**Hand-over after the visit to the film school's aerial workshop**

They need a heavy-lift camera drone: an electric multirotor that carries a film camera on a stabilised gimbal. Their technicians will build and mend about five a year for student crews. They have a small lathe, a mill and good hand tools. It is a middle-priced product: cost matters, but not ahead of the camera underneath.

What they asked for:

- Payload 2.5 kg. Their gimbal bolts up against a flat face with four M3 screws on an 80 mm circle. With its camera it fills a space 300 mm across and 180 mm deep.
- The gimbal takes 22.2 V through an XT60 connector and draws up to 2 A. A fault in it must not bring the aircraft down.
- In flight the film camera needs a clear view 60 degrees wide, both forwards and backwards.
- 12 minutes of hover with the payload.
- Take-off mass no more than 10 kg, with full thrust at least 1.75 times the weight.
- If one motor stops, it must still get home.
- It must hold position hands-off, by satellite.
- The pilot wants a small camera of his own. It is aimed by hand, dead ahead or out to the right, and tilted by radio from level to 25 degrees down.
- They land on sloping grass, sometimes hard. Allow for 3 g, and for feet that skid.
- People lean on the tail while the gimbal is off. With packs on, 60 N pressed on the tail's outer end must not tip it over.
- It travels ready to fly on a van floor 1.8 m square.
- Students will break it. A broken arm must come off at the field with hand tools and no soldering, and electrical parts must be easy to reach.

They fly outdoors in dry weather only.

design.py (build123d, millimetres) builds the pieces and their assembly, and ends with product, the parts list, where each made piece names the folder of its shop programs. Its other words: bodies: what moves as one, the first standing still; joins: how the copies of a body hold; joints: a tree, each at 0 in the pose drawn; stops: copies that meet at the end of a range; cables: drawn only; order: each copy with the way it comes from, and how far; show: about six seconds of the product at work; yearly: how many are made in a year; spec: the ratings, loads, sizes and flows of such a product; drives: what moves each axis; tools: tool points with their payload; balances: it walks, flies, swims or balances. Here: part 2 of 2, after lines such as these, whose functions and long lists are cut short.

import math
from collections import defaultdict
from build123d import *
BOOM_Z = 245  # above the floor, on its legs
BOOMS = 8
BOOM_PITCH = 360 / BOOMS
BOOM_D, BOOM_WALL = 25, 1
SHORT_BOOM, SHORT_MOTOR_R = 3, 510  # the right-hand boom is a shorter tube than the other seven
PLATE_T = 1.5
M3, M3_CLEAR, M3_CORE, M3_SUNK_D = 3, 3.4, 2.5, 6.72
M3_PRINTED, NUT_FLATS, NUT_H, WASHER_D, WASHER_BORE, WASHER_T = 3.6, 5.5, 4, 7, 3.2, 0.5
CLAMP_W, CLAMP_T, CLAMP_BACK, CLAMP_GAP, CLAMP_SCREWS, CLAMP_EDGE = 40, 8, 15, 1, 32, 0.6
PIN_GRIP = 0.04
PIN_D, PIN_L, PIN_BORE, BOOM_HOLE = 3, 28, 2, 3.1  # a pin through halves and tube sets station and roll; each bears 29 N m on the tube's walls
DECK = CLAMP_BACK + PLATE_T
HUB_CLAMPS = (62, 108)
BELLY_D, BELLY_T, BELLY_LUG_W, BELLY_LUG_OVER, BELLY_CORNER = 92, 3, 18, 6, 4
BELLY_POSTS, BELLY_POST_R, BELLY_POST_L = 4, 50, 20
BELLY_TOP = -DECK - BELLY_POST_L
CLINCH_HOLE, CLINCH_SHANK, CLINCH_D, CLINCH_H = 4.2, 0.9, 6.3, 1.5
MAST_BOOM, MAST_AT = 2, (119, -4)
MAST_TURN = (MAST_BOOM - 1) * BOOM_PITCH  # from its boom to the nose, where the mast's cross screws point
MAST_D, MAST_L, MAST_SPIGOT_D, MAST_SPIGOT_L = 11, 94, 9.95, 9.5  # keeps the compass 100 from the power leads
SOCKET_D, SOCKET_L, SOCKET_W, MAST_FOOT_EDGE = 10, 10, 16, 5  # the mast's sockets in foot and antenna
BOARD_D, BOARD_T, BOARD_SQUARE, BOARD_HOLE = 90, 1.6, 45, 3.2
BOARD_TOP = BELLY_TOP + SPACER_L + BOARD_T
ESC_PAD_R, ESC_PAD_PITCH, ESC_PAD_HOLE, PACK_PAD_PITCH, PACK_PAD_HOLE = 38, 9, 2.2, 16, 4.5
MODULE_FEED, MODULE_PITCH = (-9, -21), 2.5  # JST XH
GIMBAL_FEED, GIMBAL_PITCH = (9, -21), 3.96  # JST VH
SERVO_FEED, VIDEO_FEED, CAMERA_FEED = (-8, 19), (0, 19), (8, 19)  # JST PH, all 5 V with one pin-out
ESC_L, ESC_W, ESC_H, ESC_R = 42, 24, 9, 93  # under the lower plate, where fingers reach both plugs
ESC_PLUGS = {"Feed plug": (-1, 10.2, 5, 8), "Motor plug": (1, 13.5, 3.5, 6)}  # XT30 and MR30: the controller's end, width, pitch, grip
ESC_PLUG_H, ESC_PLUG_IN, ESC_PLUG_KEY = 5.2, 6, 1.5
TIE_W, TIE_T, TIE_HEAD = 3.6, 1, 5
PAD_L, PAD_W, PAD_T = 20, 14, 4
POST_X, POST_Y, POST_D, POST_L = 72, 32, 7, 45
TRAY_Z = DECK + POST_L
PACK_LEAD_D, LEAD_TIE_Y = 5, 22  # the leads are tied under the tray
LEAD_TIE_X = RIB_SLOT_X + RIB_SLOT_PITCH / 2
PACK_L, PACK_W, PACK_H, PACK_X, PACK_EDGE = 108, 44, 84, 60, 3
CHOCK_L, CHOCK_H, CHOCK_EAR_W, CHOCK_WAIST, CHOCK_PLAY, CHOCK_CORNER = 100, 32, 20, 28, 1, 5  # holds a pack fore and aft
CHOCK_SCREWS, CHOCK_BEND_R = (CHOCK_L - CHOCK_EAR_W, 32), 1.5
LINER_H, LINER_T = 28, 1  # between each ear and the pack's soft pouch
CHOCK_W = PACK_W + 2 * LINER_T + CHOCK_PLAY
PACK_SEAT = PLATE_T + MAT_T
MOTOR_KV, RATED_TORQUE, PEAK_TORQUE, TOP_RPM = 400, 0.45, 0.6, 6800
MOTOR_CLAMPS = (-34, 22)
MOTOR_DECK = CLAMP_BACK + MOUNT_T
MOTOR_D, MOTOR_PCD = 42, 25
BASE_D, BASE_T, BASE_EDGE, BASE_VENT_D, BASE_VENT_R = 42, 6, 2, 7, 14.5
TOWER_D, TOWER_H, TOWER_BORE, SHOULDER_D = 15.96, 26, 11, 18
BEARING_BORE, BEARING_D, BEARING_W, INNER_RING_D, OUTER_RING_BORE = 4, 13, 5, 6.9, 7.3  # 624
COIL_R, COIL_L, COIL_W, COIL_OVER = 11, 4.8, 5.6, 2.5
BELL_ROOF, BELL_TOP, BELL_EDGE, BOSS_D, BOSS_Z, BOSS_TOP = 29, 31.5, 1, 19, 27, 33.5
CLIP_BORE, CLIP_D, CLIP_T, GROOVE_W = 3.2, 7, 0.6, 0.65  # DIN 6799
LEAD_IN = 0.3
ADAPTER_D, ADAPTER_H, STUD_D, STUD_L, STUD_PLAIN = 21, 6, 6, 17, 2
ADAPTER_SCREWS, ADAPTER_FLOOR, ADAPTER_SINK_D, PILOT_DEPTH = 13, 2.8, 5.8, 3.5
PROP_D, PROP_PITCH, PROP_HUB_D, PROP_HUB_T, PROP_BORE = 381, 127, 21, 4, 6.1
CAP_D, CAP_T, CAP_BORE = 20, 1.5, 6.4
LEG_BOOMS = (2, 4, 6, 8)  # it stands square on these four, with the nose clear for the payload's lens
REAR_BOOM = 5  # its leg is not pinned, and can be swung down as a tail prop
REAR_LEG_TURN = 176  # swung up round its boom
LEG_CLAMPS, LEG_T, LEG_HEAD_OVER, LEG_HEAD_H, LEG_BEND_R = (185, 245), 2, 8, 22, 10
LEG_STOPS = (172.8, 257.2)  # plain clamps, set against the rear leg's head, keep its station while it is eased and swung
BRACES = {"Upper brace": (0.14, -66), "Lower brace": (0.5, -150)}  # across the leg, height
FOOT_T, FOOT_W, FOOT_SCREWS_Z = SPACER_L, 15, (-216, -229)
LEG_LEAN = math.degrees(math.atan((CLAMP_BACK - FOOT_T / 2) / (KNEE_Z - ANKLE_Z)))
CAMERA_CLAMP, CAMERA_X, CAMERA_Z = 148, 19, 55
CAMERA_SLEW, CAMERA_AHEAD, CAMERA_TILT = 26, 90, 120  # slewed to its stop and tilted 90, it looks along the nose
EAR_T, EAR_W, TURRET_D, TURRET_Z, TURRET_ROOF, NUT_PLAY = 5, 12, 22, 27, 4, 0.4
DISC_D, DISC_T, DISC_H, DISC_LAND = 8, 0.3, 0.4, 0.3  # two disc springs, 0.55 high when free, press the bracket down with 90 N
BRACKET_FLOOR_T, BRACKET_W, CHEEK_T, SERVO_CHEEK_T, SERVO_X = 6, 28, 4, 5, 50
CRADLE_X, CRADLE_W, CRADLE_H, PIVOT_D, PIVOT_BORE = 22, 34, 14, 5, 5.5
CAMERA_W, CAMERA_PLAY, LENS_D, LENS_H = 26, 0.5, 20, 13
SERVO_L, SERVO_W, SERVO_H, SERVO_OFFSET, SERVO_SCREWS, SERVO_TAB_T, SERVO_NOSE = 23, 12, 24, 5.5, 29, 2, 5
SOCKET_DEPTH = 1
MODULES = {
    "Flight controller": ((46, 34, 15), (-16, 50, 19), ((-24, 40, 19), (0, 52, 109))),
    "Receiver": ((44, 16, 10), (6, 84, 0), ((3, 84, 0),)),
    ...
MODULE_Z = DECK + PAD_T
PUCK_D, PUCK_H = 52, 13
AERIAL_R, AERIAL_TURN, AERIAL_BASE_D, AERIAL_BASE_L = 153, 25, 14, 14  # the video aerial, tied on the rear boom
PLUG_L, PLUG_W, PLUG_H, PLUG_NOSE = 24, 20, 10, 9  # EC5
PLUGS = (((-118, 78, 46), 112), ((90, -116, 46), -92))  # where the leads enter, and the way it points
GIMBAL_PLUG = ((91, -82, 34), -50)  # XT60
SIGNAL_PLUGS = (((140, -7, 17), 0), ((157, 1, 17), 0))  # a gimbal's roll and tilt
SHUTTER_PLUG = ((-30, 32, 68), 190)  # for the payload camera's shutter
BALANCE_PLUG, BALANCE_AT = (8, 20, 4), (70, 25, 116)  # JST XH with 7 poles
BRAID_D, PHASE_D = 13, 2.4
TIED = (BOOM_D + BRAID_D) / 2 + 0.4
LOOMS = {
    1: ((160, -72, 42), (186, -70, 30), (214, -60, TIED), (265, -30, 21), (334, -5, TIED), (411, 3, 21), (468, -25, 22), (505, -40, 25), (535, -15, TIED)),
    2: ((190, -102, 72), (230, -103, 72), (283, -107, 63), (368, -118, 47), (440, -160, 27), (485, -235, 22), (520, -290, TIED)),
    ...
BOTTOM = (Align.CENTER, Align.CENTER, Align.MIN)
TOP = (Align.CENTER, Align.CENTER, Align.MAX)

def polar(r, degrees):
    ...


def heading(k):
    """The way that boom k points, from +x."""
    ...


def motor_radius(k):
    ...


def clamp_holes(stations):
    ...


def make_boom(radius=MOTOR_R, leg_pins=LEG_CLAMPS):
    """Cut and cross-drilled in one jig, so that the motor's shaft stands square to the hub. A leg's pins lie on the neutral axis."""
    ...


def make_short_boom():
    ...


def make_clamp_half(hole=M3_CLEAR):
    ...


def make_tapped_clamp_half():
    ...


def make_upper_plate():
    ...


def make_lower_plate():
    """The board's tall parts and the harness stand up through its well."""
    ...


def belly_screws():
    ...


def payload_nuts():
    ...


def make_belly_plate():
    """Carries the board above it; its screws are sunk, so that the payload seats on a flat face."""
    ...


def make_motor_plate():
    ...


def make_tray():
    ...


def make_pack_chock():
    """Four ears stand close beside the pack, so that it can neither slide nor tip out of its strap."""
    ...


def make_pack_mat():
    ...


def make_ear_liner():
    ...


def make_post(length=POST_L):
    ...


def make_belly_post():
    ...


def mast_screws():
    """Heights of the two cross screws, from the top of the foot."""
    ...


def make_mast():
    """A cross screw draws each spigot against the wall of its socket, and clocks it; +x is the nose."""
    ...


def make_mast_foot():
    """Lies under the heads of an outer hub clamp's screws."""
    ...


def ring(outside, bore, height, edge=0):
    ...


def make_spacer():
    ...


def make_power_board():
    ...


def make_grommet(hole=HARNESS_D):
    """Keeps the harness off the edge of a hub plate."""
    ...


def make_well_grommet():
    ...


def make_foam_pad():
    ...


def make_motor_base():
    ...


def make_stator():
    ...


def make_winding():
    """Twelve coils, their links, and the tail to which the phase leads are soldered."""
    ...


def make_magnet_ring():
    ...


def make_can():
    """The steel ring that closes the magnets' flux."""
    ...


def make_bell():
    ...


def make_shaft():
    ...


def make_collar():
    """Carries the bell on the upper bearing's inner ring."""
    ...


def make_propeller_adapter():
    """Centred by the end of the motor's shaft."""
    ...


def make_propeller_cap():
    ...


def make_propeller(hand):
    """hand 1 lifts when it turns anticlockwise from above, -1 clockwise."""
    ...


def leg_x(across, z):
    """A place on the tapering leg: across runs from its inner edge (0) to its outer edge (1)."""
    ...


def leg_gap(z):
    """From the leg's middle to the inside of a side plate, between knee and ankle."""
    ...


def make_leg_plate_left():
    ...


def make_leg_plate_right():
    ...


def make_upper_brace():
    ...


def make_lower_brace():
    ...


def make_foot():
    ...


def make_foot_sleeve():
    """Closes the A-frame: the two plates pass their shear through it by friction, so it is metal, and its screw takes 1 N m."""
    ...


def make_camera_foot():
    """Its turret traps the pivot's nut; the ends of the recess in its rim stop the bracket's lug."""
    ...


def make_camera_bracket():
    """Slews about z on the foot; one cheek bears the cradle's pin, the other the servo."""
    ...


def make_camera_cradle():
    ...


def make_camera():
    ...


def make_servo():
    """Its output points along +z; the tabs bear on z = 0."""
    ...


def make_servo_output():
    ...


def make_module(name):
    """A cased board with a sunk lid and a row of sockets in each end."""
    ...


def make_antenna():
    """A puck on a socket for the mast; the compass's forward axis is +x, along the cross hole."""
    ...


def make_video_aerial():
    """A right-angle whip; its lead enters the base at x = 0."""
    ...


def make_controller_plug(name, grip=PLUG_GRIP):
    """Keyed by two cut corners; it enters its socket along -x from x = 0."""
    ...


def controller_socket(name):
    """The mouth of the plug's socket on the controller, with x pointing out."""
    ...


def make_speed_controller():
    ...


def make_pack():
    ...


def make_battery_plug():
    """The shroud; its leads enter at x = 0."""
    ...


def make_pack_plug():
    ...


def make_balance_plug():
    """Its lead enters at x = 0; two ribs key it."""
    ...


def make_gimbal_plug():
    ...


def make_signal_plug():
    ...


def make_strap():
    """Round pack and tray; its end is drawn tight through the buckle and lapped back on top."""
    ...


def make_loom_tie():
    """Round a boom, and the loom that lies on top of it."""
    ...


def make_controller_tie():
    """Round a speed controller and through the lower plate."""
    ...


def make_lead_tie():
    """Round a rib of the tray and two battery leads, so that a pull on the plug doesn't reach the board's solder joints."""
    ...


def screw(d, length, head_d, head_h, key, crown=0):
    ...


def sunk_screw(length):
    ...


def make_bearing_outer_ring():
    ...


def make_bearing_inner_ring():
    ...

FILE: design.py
def lock_nut(d, flats, hexagon_h, collar_d, height):
    with BuildPart() as nut:
        with BuildSketch():
            RegularPolygon(flats / 2, 6, major_radius=False)
        extrude(amount=hexagon_h)
        Cylinder(collar_d / 2, height, align=BOTTOM)
        Hole(d / 2)
    return nut.part


def make_clinch_nut():
    with BuildPart() as nut:
        Cylinder(CLINCH_D / 2, CLINCH_H, align=BOTTOM)
        Cylinder(CLINCH_HOLE / 2, CLINCH_SHANK, align=TOP)
        Hole(M3 / 2)
    return nut.part


def make_spring_pin():
    return ring(PIN_D + PIN_GRIP, PIN_BORE, PIN_L, LEAD_IN)


def make_washer():
    return ring(WASHER_D, WASHER_BORE, WASHER_T)


def make_disc_spring():
    """As fitted: its rim bears on z = 0, its bore on top."""
    inner, outer = WASHER_BORE / 2, DISC_D / 2
    with BuildPart() as disc:
        with BuildSketch(Plane.XZ):
            Polygon((inner, DISC_H), (inner, DISC_H - DISC_T), (outer - DISC_LAND, 0), (outer, 0), (outer, DISC_T), (inner + DISC_LAND, DISC_H), align=None)
        revolve(axis=Axis.Z)
    return disc.part


def make_circlip():
    with BuildPart() as clip:
        with BuildSketch():
            Circle(CLIP_D / 2)
            Circle(CLIP_BORE / 2, mode=Mode.SUBTRACT)
            Rectangle(CLIP_D, 2.7, align=(Align.MIN, Align.CENTER), mode=Mode.SUBTRACT)
        extrude(amount=CLIP_T)
    return clip.part


# ---- Where each copy sits, and the step that brings it there ----

places, bodies, joins, joints, stops, drives = defaultdict(list), {"frame": []}, [], [], [], []
HUB = Pos(0, 0, BOOM_Z)
FLIP = Rot(180, 0, 0)
UP, DOWN = (0, 0, 1), (0, 0, -1)


def boom_frame(k):
    return HUB * Rot(0, 0, heading(k))


def wedge_frame(k):
    """Midway between boom k and the next."""
    return boom_frame(k) * Rot(0, 0, -BOOM_PITCH / 2)


def point(frame, *xyz):
    return (frame * Pos(*xyz)).position


def way(frame, xyz):
    return point(frame, *xyz) - frame.position


def fit(piece, place, body="frame"):
    """Sets a copy of the piece, and gives its name."""
    places[piece].append(place)
    name = f"{piece}-{len(places[piece])}"
    bodies.setdefault(body, []).append(name)
    return name


def put(copies, side=UP, travel=50, frame=HUB):
    return {"put": copies, "from": list(way(frame, side)), "travel": travel}


def group(name, *steps):
    return {"group": name, "steps": list(steps)}


def clamp_pairs(frame, stations, boom, body="frame", upper="Clamp half", lower="Clamp half"):
    """Upper and lower halves round a boom; the gap between them stays open, so that the screws squeeze the tube."""
    halves = [[fit(piece, frame * Pos(x, 0, 0) * turn, body) for x in stations] for piece, turn in ((upper, Rot(0, 0, 0)), (lower, FLIP))]
    if body == "frame":
        joins.extend([half, boom, "clamp"] for half in halves[1])  # each clamp is named once, by the half that closes it
    return halves


def pinned_pairs(frame, stations, boom, upper="Clamp half"):
    """Clamps that stay on their boom by a spring pin each; gives the steps that put them there."""
    tops, bottoms = clamp_pairs(frame, stations, boom, upper=upper)
    pins = [fit("Spring pin", frame * Pos(x, 0, -PIN_L / 2)) for x in stations]
    joins.extend([pin, half, "press"] for halves in (tops, bottoms) for pin, half in zip(pins, halves))
    return [put(tops, UP, 25, frame), put(bottoms, DOWN, 25, frame), put(pins, UP, 35, frame)]


def clamp_bolts(frame, stations, head_z, nut_z, body="frame", piece="Clamp screw"):
    screws = [fit(piece, frame * Pos(x, y, head_z), body) for x, y in clamp_holes(stations)]
    nuts = [fit("Lock nut", frame * Pos(x, y, nut_z) * FLIP, body) for x, y in clamp_holes(stations)]
    return [put(screws, UP, 50, frame), put(nuts, DOWN, 12, frame)]


def controller_seat(k):
    return wedge_frame(k) * Pos(ESC_R, 0, -DECK) * FLIP


def lay_controllers(lower):
    seats = [controller_seat(k) for k in booms]
    pads = [fit("Foam pad", at) for at in seats]
    escs = [fit("Speed controller", at * Pos(0, 0, PAD_T)) for at in seats]
    ties = [fit("Controller tie", at * Pos(0, 0, -PLATE_T)) for at in seats]
    for pad, esc, tie in zip(pads, escs, ties):
        joins.extend([[pad, lower, "glue"], [pad, esc, "glue"], [tie, esc, "tie"]])  # the pads are self-adhesive
    return [put(pads, DOWN), put(escs, DOWN), {"put": ties, "in_place": "tied"}]


def plug_in(name):
    steps = []
    for k in booms:
        mouth = controller_seat(k) * Pos(0, 0, PAD_T) * controller_socket(name)
        plug = fit(name, mouth)
        joins.append([plug, f"Speed controller-{k}", "press"])  # sprung contacts grip it
        steps.append({"put": [plug], "path": [list(way(mouth, (ESC_PLUG_IN + 1, 0, 0))), [0, 0, -30]]})
    return steps


def lay_hub():
    """Built on a flat table, with the belly posts as its feet and a block under each boom's tip until the nuts are tight."""
    lower, upper = fit("Lower plate", HUB * Pos(0, 0, -DECK)), fit("Upper plate", HUB * Pos(0, 0, CLAMP_BACK))
    arms, screws, nuts = [], [], []
    for k, boom in booms.items():
        arms += [group(f"arm {k}", {"put": [boom]}, *pinned_pairs(boom_frame(k), HUB_CLAMPS, boom)), put([f"@arm {k}"])]
        for x in HUB_CLAMPS:
            mast = x == HUB_CLAMPS[1] and k == MAST_BOOM
            bolts = clamp_bolts(boom_frame(k), [x], DECK + SOCKET_L * mast, -DECK, piece="Mast screw" if mast else "Clamp screw")
            screws += bolts[0]["put"]
            nuts += bolts[1]["put"]
    feet = [HUB * at * Pos(0, 0, DECK) for at in GridLocations(2 * POST_X, 2 * POST_Y, 2, 2).locations]
    hangers = [HUB * at for at in belly_screws()[:BELLY_POSTS]]
    return [{"put": [lower]}, put([fit("Well grommet", HUB * Pos(0, 0, -DECK))]),
            put([fit("Belly post", at * Pos(0, 0, BELLY_TOP)) for at in hangers], DOWN),
            put([fit("Button screw", at * Pos(0, 0, -CLAMP_BACK)) for at in hangers]), *lay_controllers(lower), *arms,
            group("deck", {"put": [upper]}, put([fit("Grommet", HUB * Pos(0, 0, CLAMP_BACK))]), put([fit("Post", at) for at in feet]),
                  put([fit("Button screw", at * Pos(0, 0, -PLATE_T) * FLIP) for at in feet], DOWN)),
            put(["@deck"]), put([fit("Mast foot", boom_frame(MAST_BOOM) * Pos(0, 0, DECK))]), put(screws), put(nuts, DOWN, 12)]


def lay_belly():
    """The board comes with all its leads soldered on: those of the packs go up through both grommets, and the feed plugs go in last.
    It comes off the same way, after the two lead ties are cut, while the booms stay clamped."""
    face = HUB * Pos(0, 0, BELLY_TOP - BELLY_T)
    plate, hangers, corners = fit("Belly plate", face), belly_screws()[:BELLY_POSTS], belly_screws()[BELLY_POSTS:]
    nuts = [fit("Clinch nut", face * at * Pos(0, 0, BELLY_T)) for at in payload_nuts()]
    joins.extend([nut, plate, "press"] for nut in nuts)
    return [group("belly", {"put": [plate]}, put(nuts),
                  put([fit("Board screw", face * at * FLIP) for at in corners], DOWN),
                  put([fit("Spacer", HUB * at * Pos(0, 0, BELLY_TOP)) for at in corners]),
                  put([fit("Power board", HUB * Pos(0, 0, BOARD_TOP - BOARD_T))]),
                  put([fit("Lock nut", HUB * at * Pos(0, 0, BOARD_TOP)) for at in corners])),
            put(["@belly"], DOWN), put([fit("Belly screw", face * at * FLIP) for at in hangers], DOWN), *plug_in("Feed plug")]


def lay_motor(k):
    mount, body = boom_frame(k) * Pos(motor_radius(k), 0, 0), f"rotor {k}"
    at = mount * Pos(0, 0, MOTOR_DECK)
    base, stator, winding = (fit(piece, at) for piece in ("Motor base", "Stator", "Winding"))
    bell, can, magnets, shaft = (fit(piece, at, body) for piece in ("Bell", "Can", "Magnet ring", "Shaft"))
    motor = [base, stator, winding, bell, can, magnets, shaft, fit("Collar", at * Pos(0, 0, TOWER_H), body), fit("Circlip", at * Pos(0, 0, -CLIP_T), body)]
    for z in (0, TOWER_H - BEARING_W):
        motor += [fit("Bearing outer ring", at * Pos(0, 0, z)), fit("Bearing inner ring", at * Pos(0, 0, z), body)]
    joints.append({"name": body, "type": "hinge", "on": "frame", "moves": body, "at": list(at.position), "axis": UP})
    drives.append({"joint": body, "by": [stator, magnets], "rated": RATED_TORQUE, "peak": PEAK_TORQUE, "speed": TOP_RPM * 6, "brake": False})
    clamps = pinned_pairs(mount, MOTOR_CLAMPS, booms[k], upper="Tapped clamp half")
    # the screws close the clamps from below, and their ends serve as studs for the motor plate
    screws, nuts = clamp_bolts(mount * FLIP, MOTOR_CLAMPS, CLAMP_BACK, -MOTOR_DECK)
    return [group(f"motor {k}", {"put": motor}, put([fit("Propeller adapter", at * Pos(0, 0, BOSS_TOP), body)]),
                  put([fit("Adapter screw", at * Pos(0, side * ADAPTER_SCREWS / 2, BOSS_TOP + ADAPTER_FLOOR), body) for side in (-1, 1)]),
                  put([fit("Motor plate", mount * Pos(0, 0, CLAMP_BACK))], DOWN),
                  put([fit("Button screw", mount * hole * Pos(0, 0, CLAMP_BACK) * FLIP) for hole in PolarLocations(MOTOR_PCD / 2, 4, 45).locations], DOWN)),
            *clamps, screws, put([f"@motor {k}"]), nuts]


def lay_propeller(k):
    at, body = boom_frame(k) * Pos(motor_radius(k), 0, MOTOR_DECK + BOSS_TOP + ADAPTER_H), f"rotor {k}"
    return [put([fit("Propeller CCW" if k % 2 else "Propeller CW", at, body)]),
            put([fit("Propeller cap", at * Pos(0, 0, PROP_HUB_T), body)]),
            put([fit("Propeller nut", at * Pos(0, 0, PROP_HUB_T + CAP_T), body)])]


def lay_leg(k):
    body = "rear leg" if k == REAR_BOOM else "frame"
    leg = boom_frame(k) * Rot(-REAR_LEG_TURN * (k == REAR_BOOM), 0, 0)
    sideways = Rot(-90, 0, 0)
    if k == REAR_BOOM:
        left, right = clamp_pairs(leg * sideways, LEG_CLAMPS, booms[k], body)
        clamps = [put(left, (0, 1, 0), 25, leg), put(right, (0, -1, 0), 25, leg)]
        joints.append({"name": body, "type": "hinge", "on": "frame", "moves": body, "at": list(point(leg, LEG_CLAMPS[0], 0, 0)), "axis": list(way(leg, (1, 0, 0))), "holds_by": [left[0], booms[k]]})
    else:
        clamps = pinned_pairs(leg * sideways, LEG_CLAMPS, booms[k])
    seats = {name: leg * Pos(leg_x(*at), 0, at[1]) for name, at in BRACES.items()}
    toes = [leg * Pos(leg_x(0.5, z), 0, z) * sideways for z in FOOT_SCREWS_Z]
    steps = [{"put": [fit("Leg plate right", leg, body)]},
             put([fit(name, at, body) for name, at in seats.items()] + [fit("Foot", leg * Pos(0, FOOT_T / 2, 0) * Rot(90, 0, 0), body)], (0, 1, 0), 40, leg),
             put([fit("Foot sleeve", at * Pos(0, 0, -FOOT_T / 2), body) for at in toes], (0, 1, 0), 40, leg),
             put([fit("Leg plate left", leg, body)], (0, 1, 0), 40, leg)]
    for side in (-1, 1):
        heads = [at * Pos(0, side * leg_gap(BRACES[name][1]), 0) * Rot(-side * (90 + LEG_LEAN), 0, 0) * Pos(0, 0, LEG_T) for name, at in seats.items()]
        steps.append(put([fit("Tapping screw", head, body) for head in heads], UP, 20, heads[0]))
    steps += [put([fit("Short screw", at * Pos(0, 0, FOOT_T / 2 + LEG_T), body) for at in toes], UP, 25, toes[0]),
              put([fit("Lock nut", at * FLIP * Pos(0, 0, FOOT_T / 2 + LEG_T), body) for at in toes], DOWN, 15, toes[0])]
    return [group(f"leg {k}", *steps), *clamps, put([f"@leg {k}"], DOWN, 50, leg),
            *clamp_bolts(leg * sideways, LEG_CLAMPS, CLAMP_BACK + LEG_T, -CLAMP_BACK - LEG_T, body)]


def lay_leg_stops():
    at = boom_frame(REAR_BOOM) * Rot(-90, 0, 0)
    left, right = clamp_pairs(at, LEG_STOPS, booms[REAR_BOOM])
    return [put(left, UP, 25, at), put(right, DOWN, 25, at), *clamp_bolts(at, LEG_STOPS, CLAMP_BACK, -CLAMP_BACK, piece="Stop screw")]


def lay_camera():
    seat, middle, pan = boom_frame(1) * Pos(CAMERA_CLAMP, 0, 0), CAMERA * Pos(CRADLE_X, 0, 0), "camera bracket"
    foot, bracket = fit("Camera foot", seat), fit("Camera bracket", SLEW, pan)
    cradle, servo, output = fit("Camera cradle", CAMERA, "camera"), fit("Servo", SERVO, pan), fit("Servo output", SERVO, "camera")
    joins.append([output, cradle, "glue"])
    slew = [-CAMERA_SLEW, CAMERA_AHEAD - CAMERA_SLEW]
    joints.append({"name": "camera slew", "type": "hinge", "on": "frame", "moves": pan, "at": list(point(seat, 0, 0, TURRET_Z)), "axis": UP, "range": slew, "holds_by": [bracket, foot]})
    stops.extend({"joint": "camera slew", "at": end, "between": [bracket, foot]} for end in slew)
    joints.append({"name": "camera tilt", "type": "hinge", "on": pan, "moves": "camera", "at": list(CAMERA.position), "axis": list(way(CAMERA, (1, 0, 0))), "range": [0, CAMERA_TILT]})
    drives.append({"joint": "camera tilt", "by": [servo, output], "rated": 0.07, "peak": 0.2, "speed": 500, "brake": False})
    upper, lower = clamp_pairs(seat, [0], booms[1], upper="Tapped clamp half")
    # the screws close the clamp with no nylon in their grip; the nuts on their ends are only snug, at about 200 N
    screws, nuts = clamp_bolts(seat * FLIP, [0], CLAMP_BACK, -CLAMP_BACK - EAR_T)
    # the disc springs, rim to rim, keep 170 N mm of friction in the slew when the nylon creeps or cools
    floor = TURRET_Z + BRACKET_FLOOR_T
    rims = seat * Pos(0, 0, floor + WASHER_T + DISC_H)
    return [group("cradle", {"put": [cradle]}, put([fit("Camera", middle, "camera")]),
                  put([fit("Camera screw", middle * Rot(90, 0, 0) * Pos(0, 0, CRADLE_W / 2), "camera")], (0, -1, 0), 15, CAMERA)),
            group("camera mount", {"put": [bracket]},
                  {"put": ["@cradle"], "path": [list(way(CAMERA, (CHEEK_T + 0.5, 0, 0))), [0, 0, 40]]},
                  put([servo, output], DOWN, 40, SERVO),
                  put([fit("Tapping screw", SERVO * Pos(SERVO_OFFSET + side * SERVO_SCREWS / 2, 0, -SERVO_TAB_T) * FLIP, pan) for side in (-1, 1)], DOWN, 30, SERVO)),
            group("turret", {"put": [foot]}, put([fit("Lock nut", seat * Pos(0, 0, TURRET_Z - TURRET_ROOF) * FLIP)], DOWN, 15)),
            put(upper), put(lower, DOWN), screws, put(["@turret"]), nuts, put(["@camera mount"]),
            put([fit("Washer", seat * Pos(0, 0, floor))]), put([fit("Disc spring", rims * FLIP)]), put([fit("Disc spring", rims)]),
            put([fit("Short screw", rims * Pos(0, 0, DISC_H))])]


def module_frame(name):
    x, y, turn = MODULES[name][1]
    return HUB * Pos(x, y, MODULE_Z) * Rot(0, 0, turn)


def plug_frame(at, turn):
    return HUB * Pos(*at) * Rot(0, 0, turn)


def lay_avionics():
    pads, cases = [], []
    for name, (_, _, spots) in MODULES.items():
        cases.append(fit(name, module_frame(name)))
        for x, y, turn in spots:
            pads.append(fit("Foam pad", HUB * Pos(x, y, DECK) * Rot(0, 0, turn)))
            joins.extend([[pads[-1], "Upper plate-1", "glue"], [pads[-1], cases[-1], "glue"]])
    ties = []
    for k, loom in LOOMS.items():
        for x, turn, distance in loom:
            if distance == TIED:
                ties.append(fit("Loom tie", boom_frame(k) * Pos(x, 0, 0) * Rot(-turn, 0, 0)))
                joins.append([ties[-1], booms[k], "tie"])
    aerial = fit("Video aerial", AERIAL)
    ties.append(fit("Loom tie", boom_frame(REAR_BOOM) * Pos(AERIAL_R + TIE_W / 2 + 1, 0, 0) * Rot(-AERIAL_TURN, 0, 0)))
    joins.extend([[ties[-1], booms[REAR_BOOM], "tie"], [ties[-1], aerial, "tie"]])
    reliefs = [fit("Lead tie", HUB * Pos(side * LEAD_TIE_X, -side * LEAD_TIE_Y, TRAY_Z + PLATE_T) * Rot(0, 0, 90) * FLIP) for side in (-1, 1)]
    joins.extend([tie, "Tray-1", "tie"] for tie in reliefs)
    return [put(pads), put(cases), put([aerial]), {"put": ties, "in_place": "tied"},
            put([fit("Battery plug", plug_frame(*plug)) for plug in PLUGS] + [fit("Gimbal plug", plug_frame(*GIMBAL_PLUG))]),
            put([fit("Signal plug", plug_frame(*plug)) for plug in SIGNAL_PLUGS]), *lay_tray(), {"put": reliefs, "in_place": "tied"},
            put([fit("Signal plug", plug_frame(*SHUTTER_PLUG))])]


def lay_mast():
    foot, head = (MAST * Pos(SOCKET_W / 2, 0, z) * Rot(0, 90, 0) for z in mast_screws())
    return [put([fit("Mast", MAST)]), put([fit("Compass screw", foot)], UP, 15, foot),
            put([fit("Antenna", MAST * Pos(0, 0, MAST_L))]), put([fit("Compass screw", head)], UP, 15, head)]


def lay_tray():
    seats = [at * Pos(0, 0, -PACK_SEAT) for at in PACKS]
    chocks, mats = [fit("Pack chock", at) for at in seats], [fit("Pack mat", at * Pos(0, 0, PLATE_T)) for at in seats]
    joins.extend([mat, chock, "glue"] for mat, chock in zip(mats, chocks))
    liners = []
    for seat, chock in zip(seats, chocks):
        for ear in GridLocations(CHOCK_L - CHOCK_EAR_W, CHOCK_W, 2, 2).locations:
            liners.append(fit("Ear liner", seat * ear * Pos(0, 0, CHOCK_H - LINER_H / 2) * Rot(math.copysign(90, ear.position.Y), 0, 0)))
            joins.append([liners[-1], chock, "glue"])
    holes = [at * hole for at in seats for hole in GridLocations(*CHOCK_SCREWS, 2, 2).locations]
    return [group("tray", {"put": [fit("Tray", HUB * Pos(0, 0, TRAY_Z))]}, put(chocks),
                  put([fit("Button screw", at * Pos(0, 0, PLATE_T)) for at in holes]),
                  put([fit("Lock nut", at * Pos(0, 0, -PLATE_T) * FLIP) for at in holes], DOWN, 12), put(mats), put(liners)),
            put(["@tray"], UP, 80),
            put([fit("Button screw", HUB * at * Pos(0, 0, TRAY_Z + PLATE_T)) for at in GridLocations(2 * POST_X, 2 * POST_Y, 2, 2).locations])]


def lay_packs():
    packs, straps = [fit("Pack", at) for at in PACKS], [fit("Strap", at) for at in PACKS]
    for pack, strap in zip(packs, straps):
        joins.extend([[strap, pack, "tie"], [strap, "Tray-1", "tie"]])  # closed by hook and loop
    steps = [put(packs, UP, 100), {"put": straps, "in_place": "threaded"}, put([fit("Balance plug", at) for at in BALANCERS])]
    for i, plug in enumerate(PLUGS, 1):
        steps.append(put([fit("Pack plug", plug_frame(*plug))], (1, 0, 0), 15, plug_frame(*plug)))
        joins.append([f"Pack plug-{i}", f"Battery plug-{i}", "press"])  # sprung contacts grip it
    return steps


MAST = boom_frame(MAST_BOOM) * Pos(*MAST_AT, DECK + SOCKET_L) * Rot(0, 0, MAST_TURN)
AERIAL = boom_frame(REAR_BOOM) * Pos(AERIAL_R, *polar((BOOM_D + AERIAL_BASE_D) / 2, AERIAL_TURN)[::-1])
SLEW = boom_frame(1) * Pos(CAMERA_CLAMP, 0, 0) * Rot(0, 0, CAMERA_SLEW)
CAMERA = SLEW * Pos(CAMERA_X, 0, CAMERA_Z)
SERVO = CAMERA * Pos(SERVO_X, 0, 0) * Rot(0, -90, 0) * Rot(0, 0, 90)
PACKS = [HUB * Pos(side * PACK_X, 0, TRAY_Z + PLATE_T + PACK_SEAT) for side in (-1, 1)]
BALANCERS = [HUB * Rot(0, 0, turn) * Pos(-BALANCE_AT[0], *BALANCE_AT[1:]) * Rot(-90, 0, 0) for turn in (0, 180)]
booms = {k: fit("Short boom" if k == SHORT_BOOM else "Boom", boom_frame(k)) for k in range(1, BOOMS + 1)}
order = lay_hub() + lay_belly()
order += [step for k in booms for step in lay_motor(k)] + plug_in("Motor plug")
order += [step for k in (*LEG_BOOMS, REAR_BOOM) for step in lay_leg(k)]
order += lay_leg_stops() + lay_camera() + lay_avionics() + lay_mast()
order += [step for k in booms for step in lay_propeller(k)]
order += lay_packs()

# Supply rails
#   Pack rail, 22.2 V (25.2 full): 50 A in hover, 150 A at full thrust, 205 A with all eight motors at their peak torque.
#     Two packs of 150 A -> EC5 plugs of 120 A -> 10 AWG -> power board J1, J2. As on all such aircraft, nothing here may cut off in the air:
#     the power module reads the voltage, the status lamp warns, and each pack is charged and checked off the aircraft by its balance lead.
#     Rotors 1 to 8: J3 to J10 -> 16 AWG -> XT30 -> speed controller (40 A) -> MR30 -> three 16 AWG phase leads in braid -> winding (25 A).
#     Gimbal: J12 (JST VH, 10 A), on its own 3 A fuse -> XT60. Power module: J11 (JST XH, 3 A), on its own 2 A fuse, so that a fault in the payload can't stop the flight controller.
#   Avionics rail, 5 V 3 A: power module -> flight controller -> receiver, antenna and status lamp.
#   Camera rail, 5 V 2 A: regulator on the power board, behind a 1 A fuse; J13 -> servo; J14 -> video transmitter; J15 -> camera (JST PH, 2 A).
#   Signals from the flight controller: eight throttles, the camera's servo, and a gimbal's roll, tilt and shutter.
#   No brakes, encoders or stop button: the radio disarms, and pulling both EC5 plugs isolates.
RED, DARK, ORANGE = "#c8362e rubber", "#1e1c1d rubber", "#d9622b rubber"
cables = []


def lead(d, finish, points, first=None, last=None, on=()):
    """A cable through points, each passed in the direction from the one before to the one after; on names the bodies that carry the first of them."""
    ways = [((b - a).normalized() + (c - b).normalized()) for a, b, c in zip(points, points[1:], points[2:])]
    ways = [Vector(first or points[1] - points[0]), *ways, Vector(last or points[-1] - points[-2])]
    cables.append({"d": d, "finish": finish, "through": [[on[i] if i < len(on) else "frame", list(p), list(w.normalized())] for i, (p, w) in enumerate(zip(points, ways))]})


def route(frame, *points):
    return [point(frame, *p) for p in points]


def socket(name, end, across=0):
    """A place in the sockets at one end of a module, and the way out of them."""
    length, _, height = MODULES[name][0]
    return point(module_frame(name), end * (length / 2 - SOCKET_DEPTH), across, height / 2), way(module_frame(name), (end, 0, 0))


def link(d, finish, start, via, end, slewing=(), body="frame"):
    """From one socket to another; the points in slewing lie along the camera's bracket."""
    lead(d, finish, [start[0], *route(CAMERA, *slewing), *route(HUB, *via), end[0]], start[1], -end[1], [body] + ["camera bracket"] * len(slewing))


def board_pad(x, y):
    return point(HUB, x, y, BOARD_TOP), Vector(UP)


# From under the hub's rim to the mouth of each braid
LOOM_ENTRIES = {1: ((130, -51, -19), (144, -47, 0)), 2: ((134, -50, -23), (152, -50, -17), (168, -59, -15)), 3: ((132, -46, -22),),
                5: ((125, -46, -16), (133, -32, 5), (139, -10, 19), (146, 14, 18)), 7: ((126, -47, -19), (134, -33, -1)), 8: ((125, -46, -20), (133, -31, -5))}
ESC_Z = -DECK - PAD_T - ESC_H / 2
FEED_R, PHASE_R = (ESC_R + end * (ESC_L / 2 + grip) for end, _, _, grip in ESC_PLUGS.values())
for k, loom in LOOMS.items():
    boom, wedge, tip = boom_frame(k), wedge_frame(k), motor_radius(k)
    braid = [(x, *polar(distance, turn)[::-1]) for x, turn, distance in loom]
    lead(BRAID_D, "#2c292b fabric", route(boom, *braid))
    x, y, z = braid[-1]
    climb = [(tip - 60, *polar(TIED, math.degrees(math.atan2(y, z)) / 2)[::-1])] if x < tip - 78 else []
    for phase in (-1, 0, 1):
        shift = Vector(0, phase * (PHASE_D + 0.2), 0)
        inside = [Vector(p) + shift for p in [*LOOM_ENTRIES.get(k, ((127, -47, -21), (139, -34, -8))), *braid, *climb, (tip - 38, 0, MOTOR_DECK + 3.5), (tip - COIL_R - 3.75, 0, MOTOR_DECK + 3.5)]]
        lead(PHASE_D, DARK, [point(wedge, PHASE_R, phase * ESC_PLUGS["Motor plug"][2], ESC_Z), *route(boom, *inside)], way(wedge, (1, 0, 0)), way(boom, (1, 0, 0)))
    for side, colour in ((1, RED), (-1, DARK)):
        lead(PHASE_D, colour, route(wedge, (ESC_PAD_R, side * ESC_PAD_PITCH / 2, BOARD_TOP), (ESC_PAD_R + 9, side * 7, BOARD_TOP + 8), (FEED_R, side * ESC_PLUGS["Feed plug"][2] / 2, ESC_Z)), UP, way(wedge, (1, 0, 0)))
    # the throttle leads rise through both grommets and bunch round the front left post
    rank, bearing = (k - 4.5) * 1.8, heading(k) - BOOM_PITCH / 2
    layer = 24 + 1.8 * (k % 4)
    rise = [*route(wedge, (ESC_R - ESC_L / 2, 0, ESC_Z + 3.6), (50, 0, ESC_Z + 4), (37, 0, -18), (25, 0, 0), (20, 0, 16))]
    end = socket("Flight controller", -1, rank)
    lead(1.8, ORANGE, [*rise, *route(HUB, (polar(20, bearing)[0] - 12, polar(14, bearing)[1] - 2, layer + 6), (-55, 4 - rank / 2, layer + 2), (-88 - rank / 2, 18, layer + 2), (-88 - rank / 2, 42 + rank / 2, layer + 2), (-64, 44 + rank, layer + 1)), end[0]],
         way(wedge, (-1, 0, 0)), -end[1])

# Packs to plugs, and plugs to the board
BATTERY_ROUTES = (((-60, 55, 52), (-94, 61, 47)), ((56, -58, 52), (84, -88, 47)))
PACK_ROUTES = (((-150, 128, 66), (-150, 96, 92), (-122, 62, 105)), ((108, -172, 62), (126, -136, 82), (112, -66, 104)))
for side, plug, inward, outward in zip((-1, 1), PLUGS, BATTERY_ROUTES, PACK_ROUTES):
    at = plug_frame(*plug)
    for pole, colour in ((1, RED), (-1, DARK)):
        across = -side * pole * (PLUG_W / 4 - 0.5)
        apart = Vector(-pole * 2.2, -pole * 2.2, 0)
        tied = Vector(side * LEAD_TIE_X - pole * (PACK_LEAD_D / 2 + 0.1), -side * LEAD_TIE_Y, TRAY_Z - PACK_LEAD_D / 2 - 0.1)
        rise = [(side * 22 - pole * 2, side * 8 - pole * 4, 43), tied + Vector(-side * 2, side * 14, -3.5), tied, tied + Vector(side * 1.5, -side * 12, -2)]
        pad = (side * PACK_PAD_PITCH / 2, -pole * PACK_PAD_PITCH / 2)
        lead(PACK_LEAD_D, colour, [*route(HUB, (*pad, BOARD_TOP), (*pad, 18), *rise, *[Vector(p) + apart for p in inward]), point(at, 0, across, 0)], UP, way(at, (1, 0, 0)))
        terminal = point(HUB, side * (PACK_X + 42) - pole * 4, -side * PACK_W / 2, 106)
        lead(PACK_LEAD_D, colour, [point(at, PLUG_L + PLUG_NOSE, across, 0), *route(HUB, *[Vector(p) + Vector(-pole * 3, 0, 0) for p in outward]), terminal], way(at, (1, 0, 0)), (0, side, 0))
for at in BALANCERS:
    lead(3, DARK, route(at, (-26, 0, PACK_W / 2 - BALANCE_AT[1]), (-16, 0, 4), (0, 0, 0)), way(at, (0.5, 0, 1)), way(at, (1, 0, 0)))

# Avionics
GIMBAL = plug_frame(*GIMBAL_PLUG)
for pole, colour in ((1, RED), (-1, DARK)):
    link(1.8, colour, board_pad(MODULE_FEED[0] - pole * MODULE_PITCH / 2, MODULE_FEED[1]), ((-7 - pole * 1.2, -17, 18), (-30, -24 + pole * 2, 33), (-58, -44 + pole * 2, 34), (-82 - pole * 2, -50, 32), (-72, -66 - pole * 2, 30)), socket("Power module", -1, -pole * 4))
    link(2.2, colour, board_pad(GIMBAL_FEED[0] - pole * GIMBAL_PITCH / 2, GIMBAL_FEED[1]), ((7 - pole * 1.2, -17, 18), (30, -26 - pole * 2, 33), (66, -54 - pole * 2, 34)), (point(GIMBAL, 0, -pole * 3.6, 0), way(GIMBAL, (-1, 0, 0))))
SERVO_LEAD = point(SERVO, SERVO_OFFSET - SERVO_L / 2, 0, SERVO_NOSE - SERVO_H + 4), way(SERVO, (-1, 0, 0))
link(2.4, DARK, socket("Power module", 1, 8), ((44, -38, 28), (52, 0, 28), (36, 26, 36), (28, 48, 38)), socket("Flight controller", 1, -9))
link(2, ORANGE, socket("Receiver", 1, 3), ((44, 77, 27), (30, 63, 28)), socket("Flight controller", 1, -3))
link(1.6, RED, socket("Status lamp", -1), ((18, 52, 26),), socket("Flight controller", 1, -6))
link(3, DARK, (point(MAST, -PUCK_D / 2 + 12, 0, MAST_L + SOCKET_L), Vector(DOWN)), ((74, 72, 70), (62, 70, 42), (44, 70, 34)), socket("Flight controller", 1, 2))
# the camera's leads run back along its bracket and leave it at the pivot, in a loop that takes up the slew
link(1.6, ORANGE, SERVO_LEAD, ((36, 136, 38), (32, 106, 34), (22, 76, 36)), socket("Flight controller", 1, 8), ((60, -19, -6), (40, -20, -24), (6, -21, -22)), "camera bracket")
link(3.2, RED, SERVO_LEAD, ((30, 132, 42), (6, 112, 36), (-40, 102, 34), (-90, 80, 36), (-116, 36, 40), (-96, 4, 44), (-36, 20, 42), (-7, 17, 18)), board_pad(*SERVO_FEED),
     ((62, -22, -8), (40, -24, -25), (6, -24, -22)), "camera bracket")
link(3, RED, board_pad(*VIDEO_FEED), ((3, 16, 18), (-12, -4, 40), (-48, -44, 40), (-40, -84, 32), (-4, -104, 29), (34, -111, 29), (70, -111, 28), (74, -96, 27)), socket("Video transmitter", 1, -3))
link(1.8, DARK, socket("Video transmitter", -1), ((18, -94, 27), (9, -118, 33), (8, -138, 28)), (point(AERIAL, 0, 0, 3), way(AERIAL, (-1, 0, 0.5))))
for d, colour, x, via, end in ((1.6, DARK, 0, ((8, 116, 42), (36, 110, 40), (74, 100, 31), (112, 56, 31), (116, 0, 28), (102, -48, 26), (84, -72, 24)), socket("Video transmitter", 1, 3)),
                               (2, RED, -4, ((-12, 126, 39), (2, 104, 39), (20, 88, 42), (30, 56, 44), (16, 24, 38), (6, 17, 18)), board_pad(*CAMERA_FEED))):
    link(d, colour, (point(CAMERA, CRADLE_X + x, 0, -CRADLE_H / 2), way(CAMERA, (0, 0.5, -1))), via, end, ((CRADLE_X - 4 + x, 23, -13), (-2, 28 + x / 2, -13), (-22, 19 + x / 2, -14)), "camera")

for row, plug in enumerate(SIGNAL_PLUGS):
    at = plug_frame(*plug)
    link(1.8, ORANGE, socket("Flight controller", 1, 11 + 2 * row), ((24, 72, 36 + 3 * row), (52, 54, 40 + 2 * row), (92, 34, 34), (122, 10 * row - 4, 24)), (at.position, way(at, (-1, 0, 0))))
SHUTTER = plug_frame(*SHUTTER_PLUG)
link(1.8, RED, socket("Flight controller", 1, 5), ((24, 62, 34), (34, 50, 52), (24, 44, 70), (6, 42, 75), (-12, 36, 71)), (SHUTTER.position, way(SHUTTER, (-1, 0, 0))))

if __name__ == "__main__":
    def copies(piece, shape):
        return [place * shape for place in places[piece]]

    assembly = Compound(children=[
        *copies("Lower plate", make_lower_plate()),  # Lower plate
        *copies("Belly plate", make_belly_plate()),  # Belly plate
        *copies("Upper plate", make_upper_plate()),  # Upper plate
        *copies("Grommet", make_grommet()),  # Grommet
        *copies("Well grommet", make_well_grommet()),  # Well grommet
        *copies("Belly post", make_belly_post()),  # Belly post
        *copies("Boom", make_boom()),  # Boom
        *copies("Short boom", make_short_boom()),  # Short boom
        *copies("Clamp half", make_clamp_half()),  # Clamp half
        *copies("Tapped clamp half", make_tapped_clamp_half()),  # Tapped clamp half
        *copies("Motor plate", make_motor_plate()),  # Motor plate
        *copies("Motor base", make_motor_base()),  # Motor base
        *copies("Stator", make_stator()),  # Stator
        *copies("Winding", make_winding()),  # Winding
        *copies("Bearing outer ring", make_bearing_outer_ring()),  # Bearing outer ring
        *copies("Bearing inner ring", make_bearing_inner_ring()),  # Bearing inner ring
        *copies("Bell", make_bell()),  # Bell
        *copies("Can", make_can()),  # Can
        *copies("Magnet ring", make_magnet_ring()),  # Magnet ring
        *copies("Shaft", make_shaft()),  # Shaft
        *copies("Collar", make_collar()),  # Collar
        *copies("Circlip", make_circlip()),  # Circlip
        *copies("Propeller adapter", make_propeller_adapter()),  # Propeller adapter
        *copies("Propeller CCW", make_propeller(1)),  # Propeller CCW
        *copies("Propeller CW", make_propeller(-1)),  # Propeller CW
        *copies("Propeller cap", make_propeller_cap()),  # Propeller cap
        *copies("Leg plate left", make_leg_plate_left()),  # Leg plate left
        *copies("Leg plate right", make_leg_plate_right()),  # Leg plate right
        *copies("Upper brace", make_upper_brace()),  # Upper brace
        *copies("Lower brace", make_lower_brace()),  # Lower brace
        *copies("Foot", make_foot()),  # Foot
        *copies("Foot sleeve", make_foot_sleeve()),  # Foot sleeve
        *copies("Post", make_post()),  # Post
        *copies("Tray", make_tray()),  # Tray
        *copies("Pack chock", make_pack_chock()),  # Pack chock
        *copies("Pack mat", make_pack_mat()),  # Pack mat
        *copies("Ear liner", make_ear_liner()),  # Ear liner
        *copies("Strap", make_strap()),  # Strap
        *copies("Pack", make_pack()),  # Pack
        *copies("Pack plug", make_pack_plug()),  # Pack plug
        *copies("Balance plug", make_balance_plug()),  # Balance plug
        *copies("Battery plug", make_battery_plug()),  # Battery plug
        *copies("Gimbal plug", make_gimbal_plug()),  # Gimbal plug
        *copies("Signal plug", make_signal_plug()),  # Signal plug
        *copies("Power board", make_power_board()),  # Power board
        *copies("Spacer", make_spacer()),  # Spacer
        *copies("Speed controller", make_speed_controller()),  # Speed controller
        *copies("Feed plug", make_controller_plug("Feed plug")),  # Feed plug
        *copies("Motor plug", make_controller_plug("Motor plug")),  # Motor plug
        *copies("Foam pad", make_foam_pad()),  # Foam pad
        *copies("Flight controller", make_module("Flight controller")),  # Flight controller
        *copies("Receiver", make_module("Receiver")),  # Receiver
        *copies("Status lamp", make_module("Status lamp")),  # Status lamp
        *copies("Power module", make_module("Power module")),  # Power module
        *copies("Video transmitter", make_module("Video transmitter")),  # Video transmitter
        *copies("Video aerial", make_video_aerial()),  # Video aerial
        *copies("Mast foot", make_mast_foot()),  # Mast foot
        *copies("Mast", make_mast()),  # Mast
        *copies("Antenna", make_antenna()),  # Antenna
        *copies("Camera foot", make_camera_foot()),  # Camera foot
        *copies("Camera bracket", make_camera_bracket()),  # Camera bracket
        *copies("Camera cradle", make_camera_cradle()),  # Camera cradle
        *copies("Camera", make_camera()),  # Camera
        *copies("Servo", make_servo()),  # Servo
        *copies("Servo output", make_servo_output()),  # Servo output
        *copies("Loom tie", make_loom_tie()),  # Loom tie
        *copies("Controller tie", make_controller_tie()),  # Controller tie
        *copies("Lead tie", make_lead_tie()),  # Lead tie
        *copies("Mast screw", screw(M3, 50, 5.5, 3, 2.5)),  # Mast screw
        *copies("Clamp screw", screw(M3, 40, 5.5, 3, 2.5)),  # Clamp screw
        *copies("Stop screw", screw(M3, 35, 5.5, 3, 2.5)),  # Stop screw
        *copies("Short screw", screw(M3, 16, 5.5, 3, 2.5)),  # Short screw
        *copies("Adapter screw", screw(M3, 8, 5.5, 3, 2.5)),  # Adapter screw
        *copies("Board screw", sunk_screw(16)),  # Board screw
        *copies("Belly screw", sunk_screw(10)),  # Belly screw
        *copies("Compass screw", screw(M3, 8, 5.7, 1.65, 2, 1.4)),  # Compass screw
        *copies("Button screw", screw(M3, 8, 5.7, 1.65, 2, 1.4)),  # Button screw
        *copies("Camera screw", screw(2, 8, 3.8, 2, 1.5)),  # Camera screw
        *copies("Tapping screw", screw(2.2, 6.5, 4.2, 1.8, 1.5, 0.8)),  # Tapping screw
        *copies("Spring pin", make_spring_pin()),  # Spring pin
        *copies("Disc spring", make_disc_spring()),  # Disc spring
        *copies("Washer", make_washer()),  # Washer
        *copies("Clinch nut", make_clinch_nut()),  # Clinch nut
        *copies("Propeller nut", lock_nut(STUD_D, 10, 5.2, 9.4, 7)),  # Propeller nut
        *copies("Lock nut", lock_nut(M3, NUT_FLATS, 2.4, 5.2, NUT_H)),  # Lock nut
    ])


def made(name, material, finish):
    return {name: {"folder": name.lower().replace(" ", "_"), "material": material, "finish": finish}}


def bought(name, what, finish, material, grams, **more):
    return {name: {"bought": what, "finish": finish, "material": material, "grams": grams, **more}}


def thread(start, end, male=False, d=M3, pitch=0.5):
    return {"male": male, "d": d, "pitch": pitch, "from": list(start), "to": list(end)}


BLACK = "black anodised"
MOTOR = "brushless outrunner motor 3515, 400 rpm/V, 22.2 V 25 A, sensorless, 12 teeth and 14 poles of N42SH, on two 624 ball bearings, balanced"
MICRO_SERVO = "micro servo 5 V 0.2 N m, metal gears, with potentiometer"
product = {
    "name": "Heavy-lift octocopter drone",
    "yearly": 5,
    "pieces": {
        **made("Lower plate", "aluminium 7075-T6", BLACK),
        **made("Belly plate", "aluminium 6061-T6", BLACK),
        **made("Upper plate", "aluminium 7075-T6", BLACK),
        **made("Motor plate", "aluminium 7075-T6", BLACK),
        **made("Tray", "aluminium 7075-T6", BLACK),
        **made("Pack chock", "aluminium 5052-H32", BLACK),
        **made("Pack mat", "rubber EPDM", "black rubber"),
        **made("Ear liner", "rubber EPDM", "black rubber"),
        **made("Clamp half", "aluminium 7075-T6", BLACK),
        **made("Tapped clamp half", "aluminium 7075-T6", BLACK),
        **made("Propeller cap", "aluminium 6061-T6", BLACK),
        **made("Leg plate left", "aluminium 7075-T6", "#8f8b86 paint"),
        **made("Leg plate right", "aluminium 7075-T6", "#8f8b86 paint"),
        **made("Upper brace", "PA12", "grey plastic"),
        **made("Lower brace", "PA12", "grey plastic"),
        **made("Foot", "rubber EPDM", "black rubber"),
        **made("Foot sleeve", "aluminium 6061-T6", BLACK),
        **made("Post", "aluminium 6061-T6", BLACK),
        **made("Belly post", "aluminium 6061-T6", BLACK),
        **made("Mast foot", "aluminium 7075-T6", BLACK),
        **made("Mast", "aluminium 6061-T6", BLACK),
        **made("Power board", "FR4", "green plastic"),
        **made("Spacer", "acetal (POM)", "black plastic"),
        **made("Foam pad", "foam", "dark grey foam"),
        **made("Camera foot", "PA12", "black plastic"),
        **made("Camera bracket", "PA12", "black plastic"),
        **made("Camera cradle", "PA12", "black plastic"),
        **bought("Boom", "roll-wrapped carbon fibre tube 25 x 23 x 570, cut and cross-drilled", "#302e2f plastic", "carbon fibre", 67),
        **bought("Short boom", "roll-wrapped carbon fibre tube 25 x 23 x 480, cut and cross-drilled", "#302e2f plastic", "carbon fibre", 56),
        # The motor comes finished and balanced, as one unit of 161 g
        **bought("Motor base", MOTOR, "#55575a paint", "aluminium 6061-T6", 22,
                 threads=[thread((*polar(MOTOR_PCD / 2, 45 + 90 * k), 0), (*polar(MOTOR_PCD / 2, 45 + 90 * k), BASE_T)) for k in range(4)]),
        **bought("Stator", MOTOR, "steel", "electrical steel M270-35A", 42),
        **bought("Winding", MOTOR, "copper", "copper", 30),
        **bought("Bell", MOTOR, "aluminium", "aluminium 6061-T6", 10,
                 threads=[thread((0, s * ADAPTER_SCREWS / 2, BOSS_TOP), (0, s * ADAPTER_SCREWS / 2, BOSS_Z)) for s in (-1, 1)]),
        **bought("Can", MOTOR, "black paint", "steel", 34),
        **bought("Magnet ring", MOTOR, "nickel", "neodymium", 13),
        **bought("Shaft", MOTOR, "stainless steel", "stainless steel 420", 3.7),
        **bought("Collar", MOTOR, "stainless steel", "stainless steel 303", 0.2),
        **bought("Circlip", MOTOR, "blackened steel", "spring steel", 0.1),
        **bought("Bearing outer ring", MOTOR, "steel", "bearing steel 100Cr6", 2),
        **bought("Bearing inner ring", MOTOR, "steel", "bearing steel 100Cr6", 1),
        **bought("Propeller adapter", "bolt-on propeller adapter M6 with two drive pegs", BLACK, "aluminium 7075-T6", 6,
                 threads=[thread((0, 0, ADAPTER_H + STUD_PLAIN), (0, 0, ADAPTER_H + STUD_L), True, STUD_D, 1)]),
        **bought("Propeller CCW", "carbon propeller 15 x 5 in, anticlockwise", "#1c1c1c plastic", "carbon fibre", 25),
        **bought("Propeller CW", "carbon propeller 15 x 5 in, clockwise", "#1c1c1c plastic", "carbon fibre", 25),
        **bought("Pack", "lithium polymer battery 6S 22.2 V 6 Ah 25C, with balance lead", "#202024 plastic", "plastic", 820),
        **bought("Strap", "hook-and-loop battery strap 25 x 470, with buckle", "#9a9cc0 fabric", "fabric", 10),
        **bought("Battery plug", "EC5 plug 120 A, device side", "#2f45b5 plastic", "PA6", 7),
        **bought("Pack plug", "EC5 plug 120 A, battery side", "#2f45b5 plastic", "PA6", 7),
        **bought("Balance plug", "JST XH plug, 7 poles", "white plastic", "PA6", 1),
        **bought("Gimbal plug", "XT60 socket 30 A", "#e8b820 plastic", "PA6", 4),
        **bought("Speed controller", "brushless speed controller (ESC) 6S 40 A, sensorless, in heat-shrink, with XT30 and MR30 sockets", "black plastic", "plastic", 26),
        **bought("Feed plug", "XT30 plug 30 A", "#e8b820 plastic", "PA6", 1),
        **bought("Motor plug", "MR30 plug 30 A, 3 poles", "black plastic", "PA6", 1.5),
        **bought("Flight controller", "flight controller 5 V 3 W with gyroscopes, accelerometers, barometer and 12 outputs", "#b9b9b6 plastic", "plastic", 45),
        **bought("Receiver", "radio receiver 2.4 GHz, 8 channels, built-in aerials, 5 V 0.3 W", "#d5d8d6 plastic", "plastic", 12),
        **bought("Status lamp", "LED status lamp 5 V 1 W", "white plastic", "plastic", 8),
        **bought("Power module", "power module 25 V to 5 V 3 A, with voltage sensor and fuse", "#5a4036 plastic", "plastic", 28),
        **bought("Video transmitter", "video transmitter 5.8 GHz, 5 V 1 W", "#3d3230 plastic", "plastic", 10),
        **bought("Video aerial", "right-angle whip antenna 5.8 GHz on a coaxial lead", "#3a3536 plastic", "plastic", 6),
        **bought("Antenna", "satellite positioning antenna with compass and mast socket, 5 V 0.4 W", "#2b2527 plastic", "plastic", 32),
        **bought("Camera", "FPV camera 26 x 26, 5 V 0.6 W", "black plastic", "plastic", 16,
                 threads=[thread((0, s * CAMERA_W / 2, 0), (0, s * (CAMERA_W / 2 - 5), 0), d=2, pitch=0.4) for s in (-1, 1)]),
        **bought("Servo", MICRO_SERVO, "#4a4749 plastic", "plastic", 13),
        **bought("Servo output", MICRO_SERVO, "black plastic", "PA6", 1),
        **bought("Grommet", "open rubber grommet for a 52 mm hole in 1.5 mm sheet", "black rubber", "rubber EPDM", 3),
        **bought("Well grommet", "open rubber grommet for an 82 mm hole in 1.5 mm sheet", "black rubber", "rubber EPDM", 4),
        **bought("Spring pin", "coiled spring pin ISO 8750 3 x 28", "stainless steel", "stainless spring steel 301", 0.9),
        **bought("Disc spring", "disc spring 8 x 3.2 x 0.3, free height 0.55", "stainless steel", "stainless spring steel 301", 0.1),
        **bought("Signal plug", "servo plug, 3 poles, keyed", "#e3c22e plastic", "PA6", 1),
        **bought("Loom tie", "cable tie 3.6 x 140", "black plastic", "PA6", 0.5, flexible=True),
        **bought("Controller tie", "cable tie 3.6 x 140", "black plastic", "PA6", 0.5, flexible=True),
        **bought("Lead tie", "cable tie 3.6 x 100", "black plastic", "PA6", 0.4, flexible=True),
        # Screws that go into metal threads without a lock nut take thread lock, and so do the studs in the tapped clamp halves.
        "Clamp screw": {"bought": "ISO4762 M3x40", "finish": "zinc steel"},
        "Mast screw": {"bought": "ISO4762 M3x50", "finish": "zinc steel"},
        "Stop screw": {"bought": "ISO4762 M3x35", "finish": "zinc steel"},
        "Short screw": {"bought": "ISO4762 M3x16"},
        "Adapter screw": {"bought": "ISO4762 M3x8"},
        "Board screw": {"bought": "ISO10642 M3x16"},
        "Belly screw": {"bought": "ISO10642 M3x10"},
        "Compass screw": {"bought": "ISO7380 M3x8", "finish": "stainless steel"},  # A4, which the compass doesn't feel
        "Button screw": {"bought": "ISO7380 M3x8"},
        "Camera screw": {"bought": "ISO4762 M2x8"},
        "Tapping screw": {"bought": "TAPPING 2.2x6.5"},
        "Washer": {"bought": "ISO7089 M3"},
        "Clinch nut": {"bought": "CLINCH M3"},
        "Propeller nut": {"bought": "ISO7040 M6", "finish": "blackened steel"},
        "Lock nut": {"bought": "ISO10511 M3"},
    },
    "bodies": bodies,
    "joins": joins,
    "joints": joints,
    "stops": stops,
    "drives": drives,
    "tools": [{"on": "Belly plate-1", "at": [0, 0, BOOM_Z + BELLY_TOP - BELLY_T], "payload_kg": 2.5}],
    "balances": True,
    "cables": cables,
    "order": order,
    "show": [
        {"move": {"rear leg": REAR_LEG_TURN, "camera slew": CAMERA_AHEAD - CAMERA_SLEW}, "seconds": 1.2},
        {"move": {"camera tilt": 90, **{f"rotor {k}": 360 if k % 2 else -360 for k in booms}}, "seconds": 1.3},
        {"move": {"camera tilt": CAMERA_TILT, **{f"rotor {k}": 3600 if k % 2 else -3600 for k in booms}}, "seconds": 3.5, "steady": True},
    ],
    "spec": {"grams": 5740, "volts": 22.2, "watts": 1100, "run_hours": 0.2,
             # full thrust, the payload, one leg's load in a 3 g landing on a slope, the foot's skid, and a pack at 3 g
             "loads": [{"on": "Motor base-1", "newtons": 22, "way": UP}, {"on": "Belly plate-1", "newtons": 25, "way": DOWN}, {"on": "Foot-1", "newtons": 100, "way": UP},
                       {"on": "Foot-1", "newtons": 80, "way": list(way(boom_frame(LEG_BOOMS[0]), (0, 1, 0)))}, {"on": "Pack-1", "newtons": 24, "way": (0, 1, 0)}]},
}
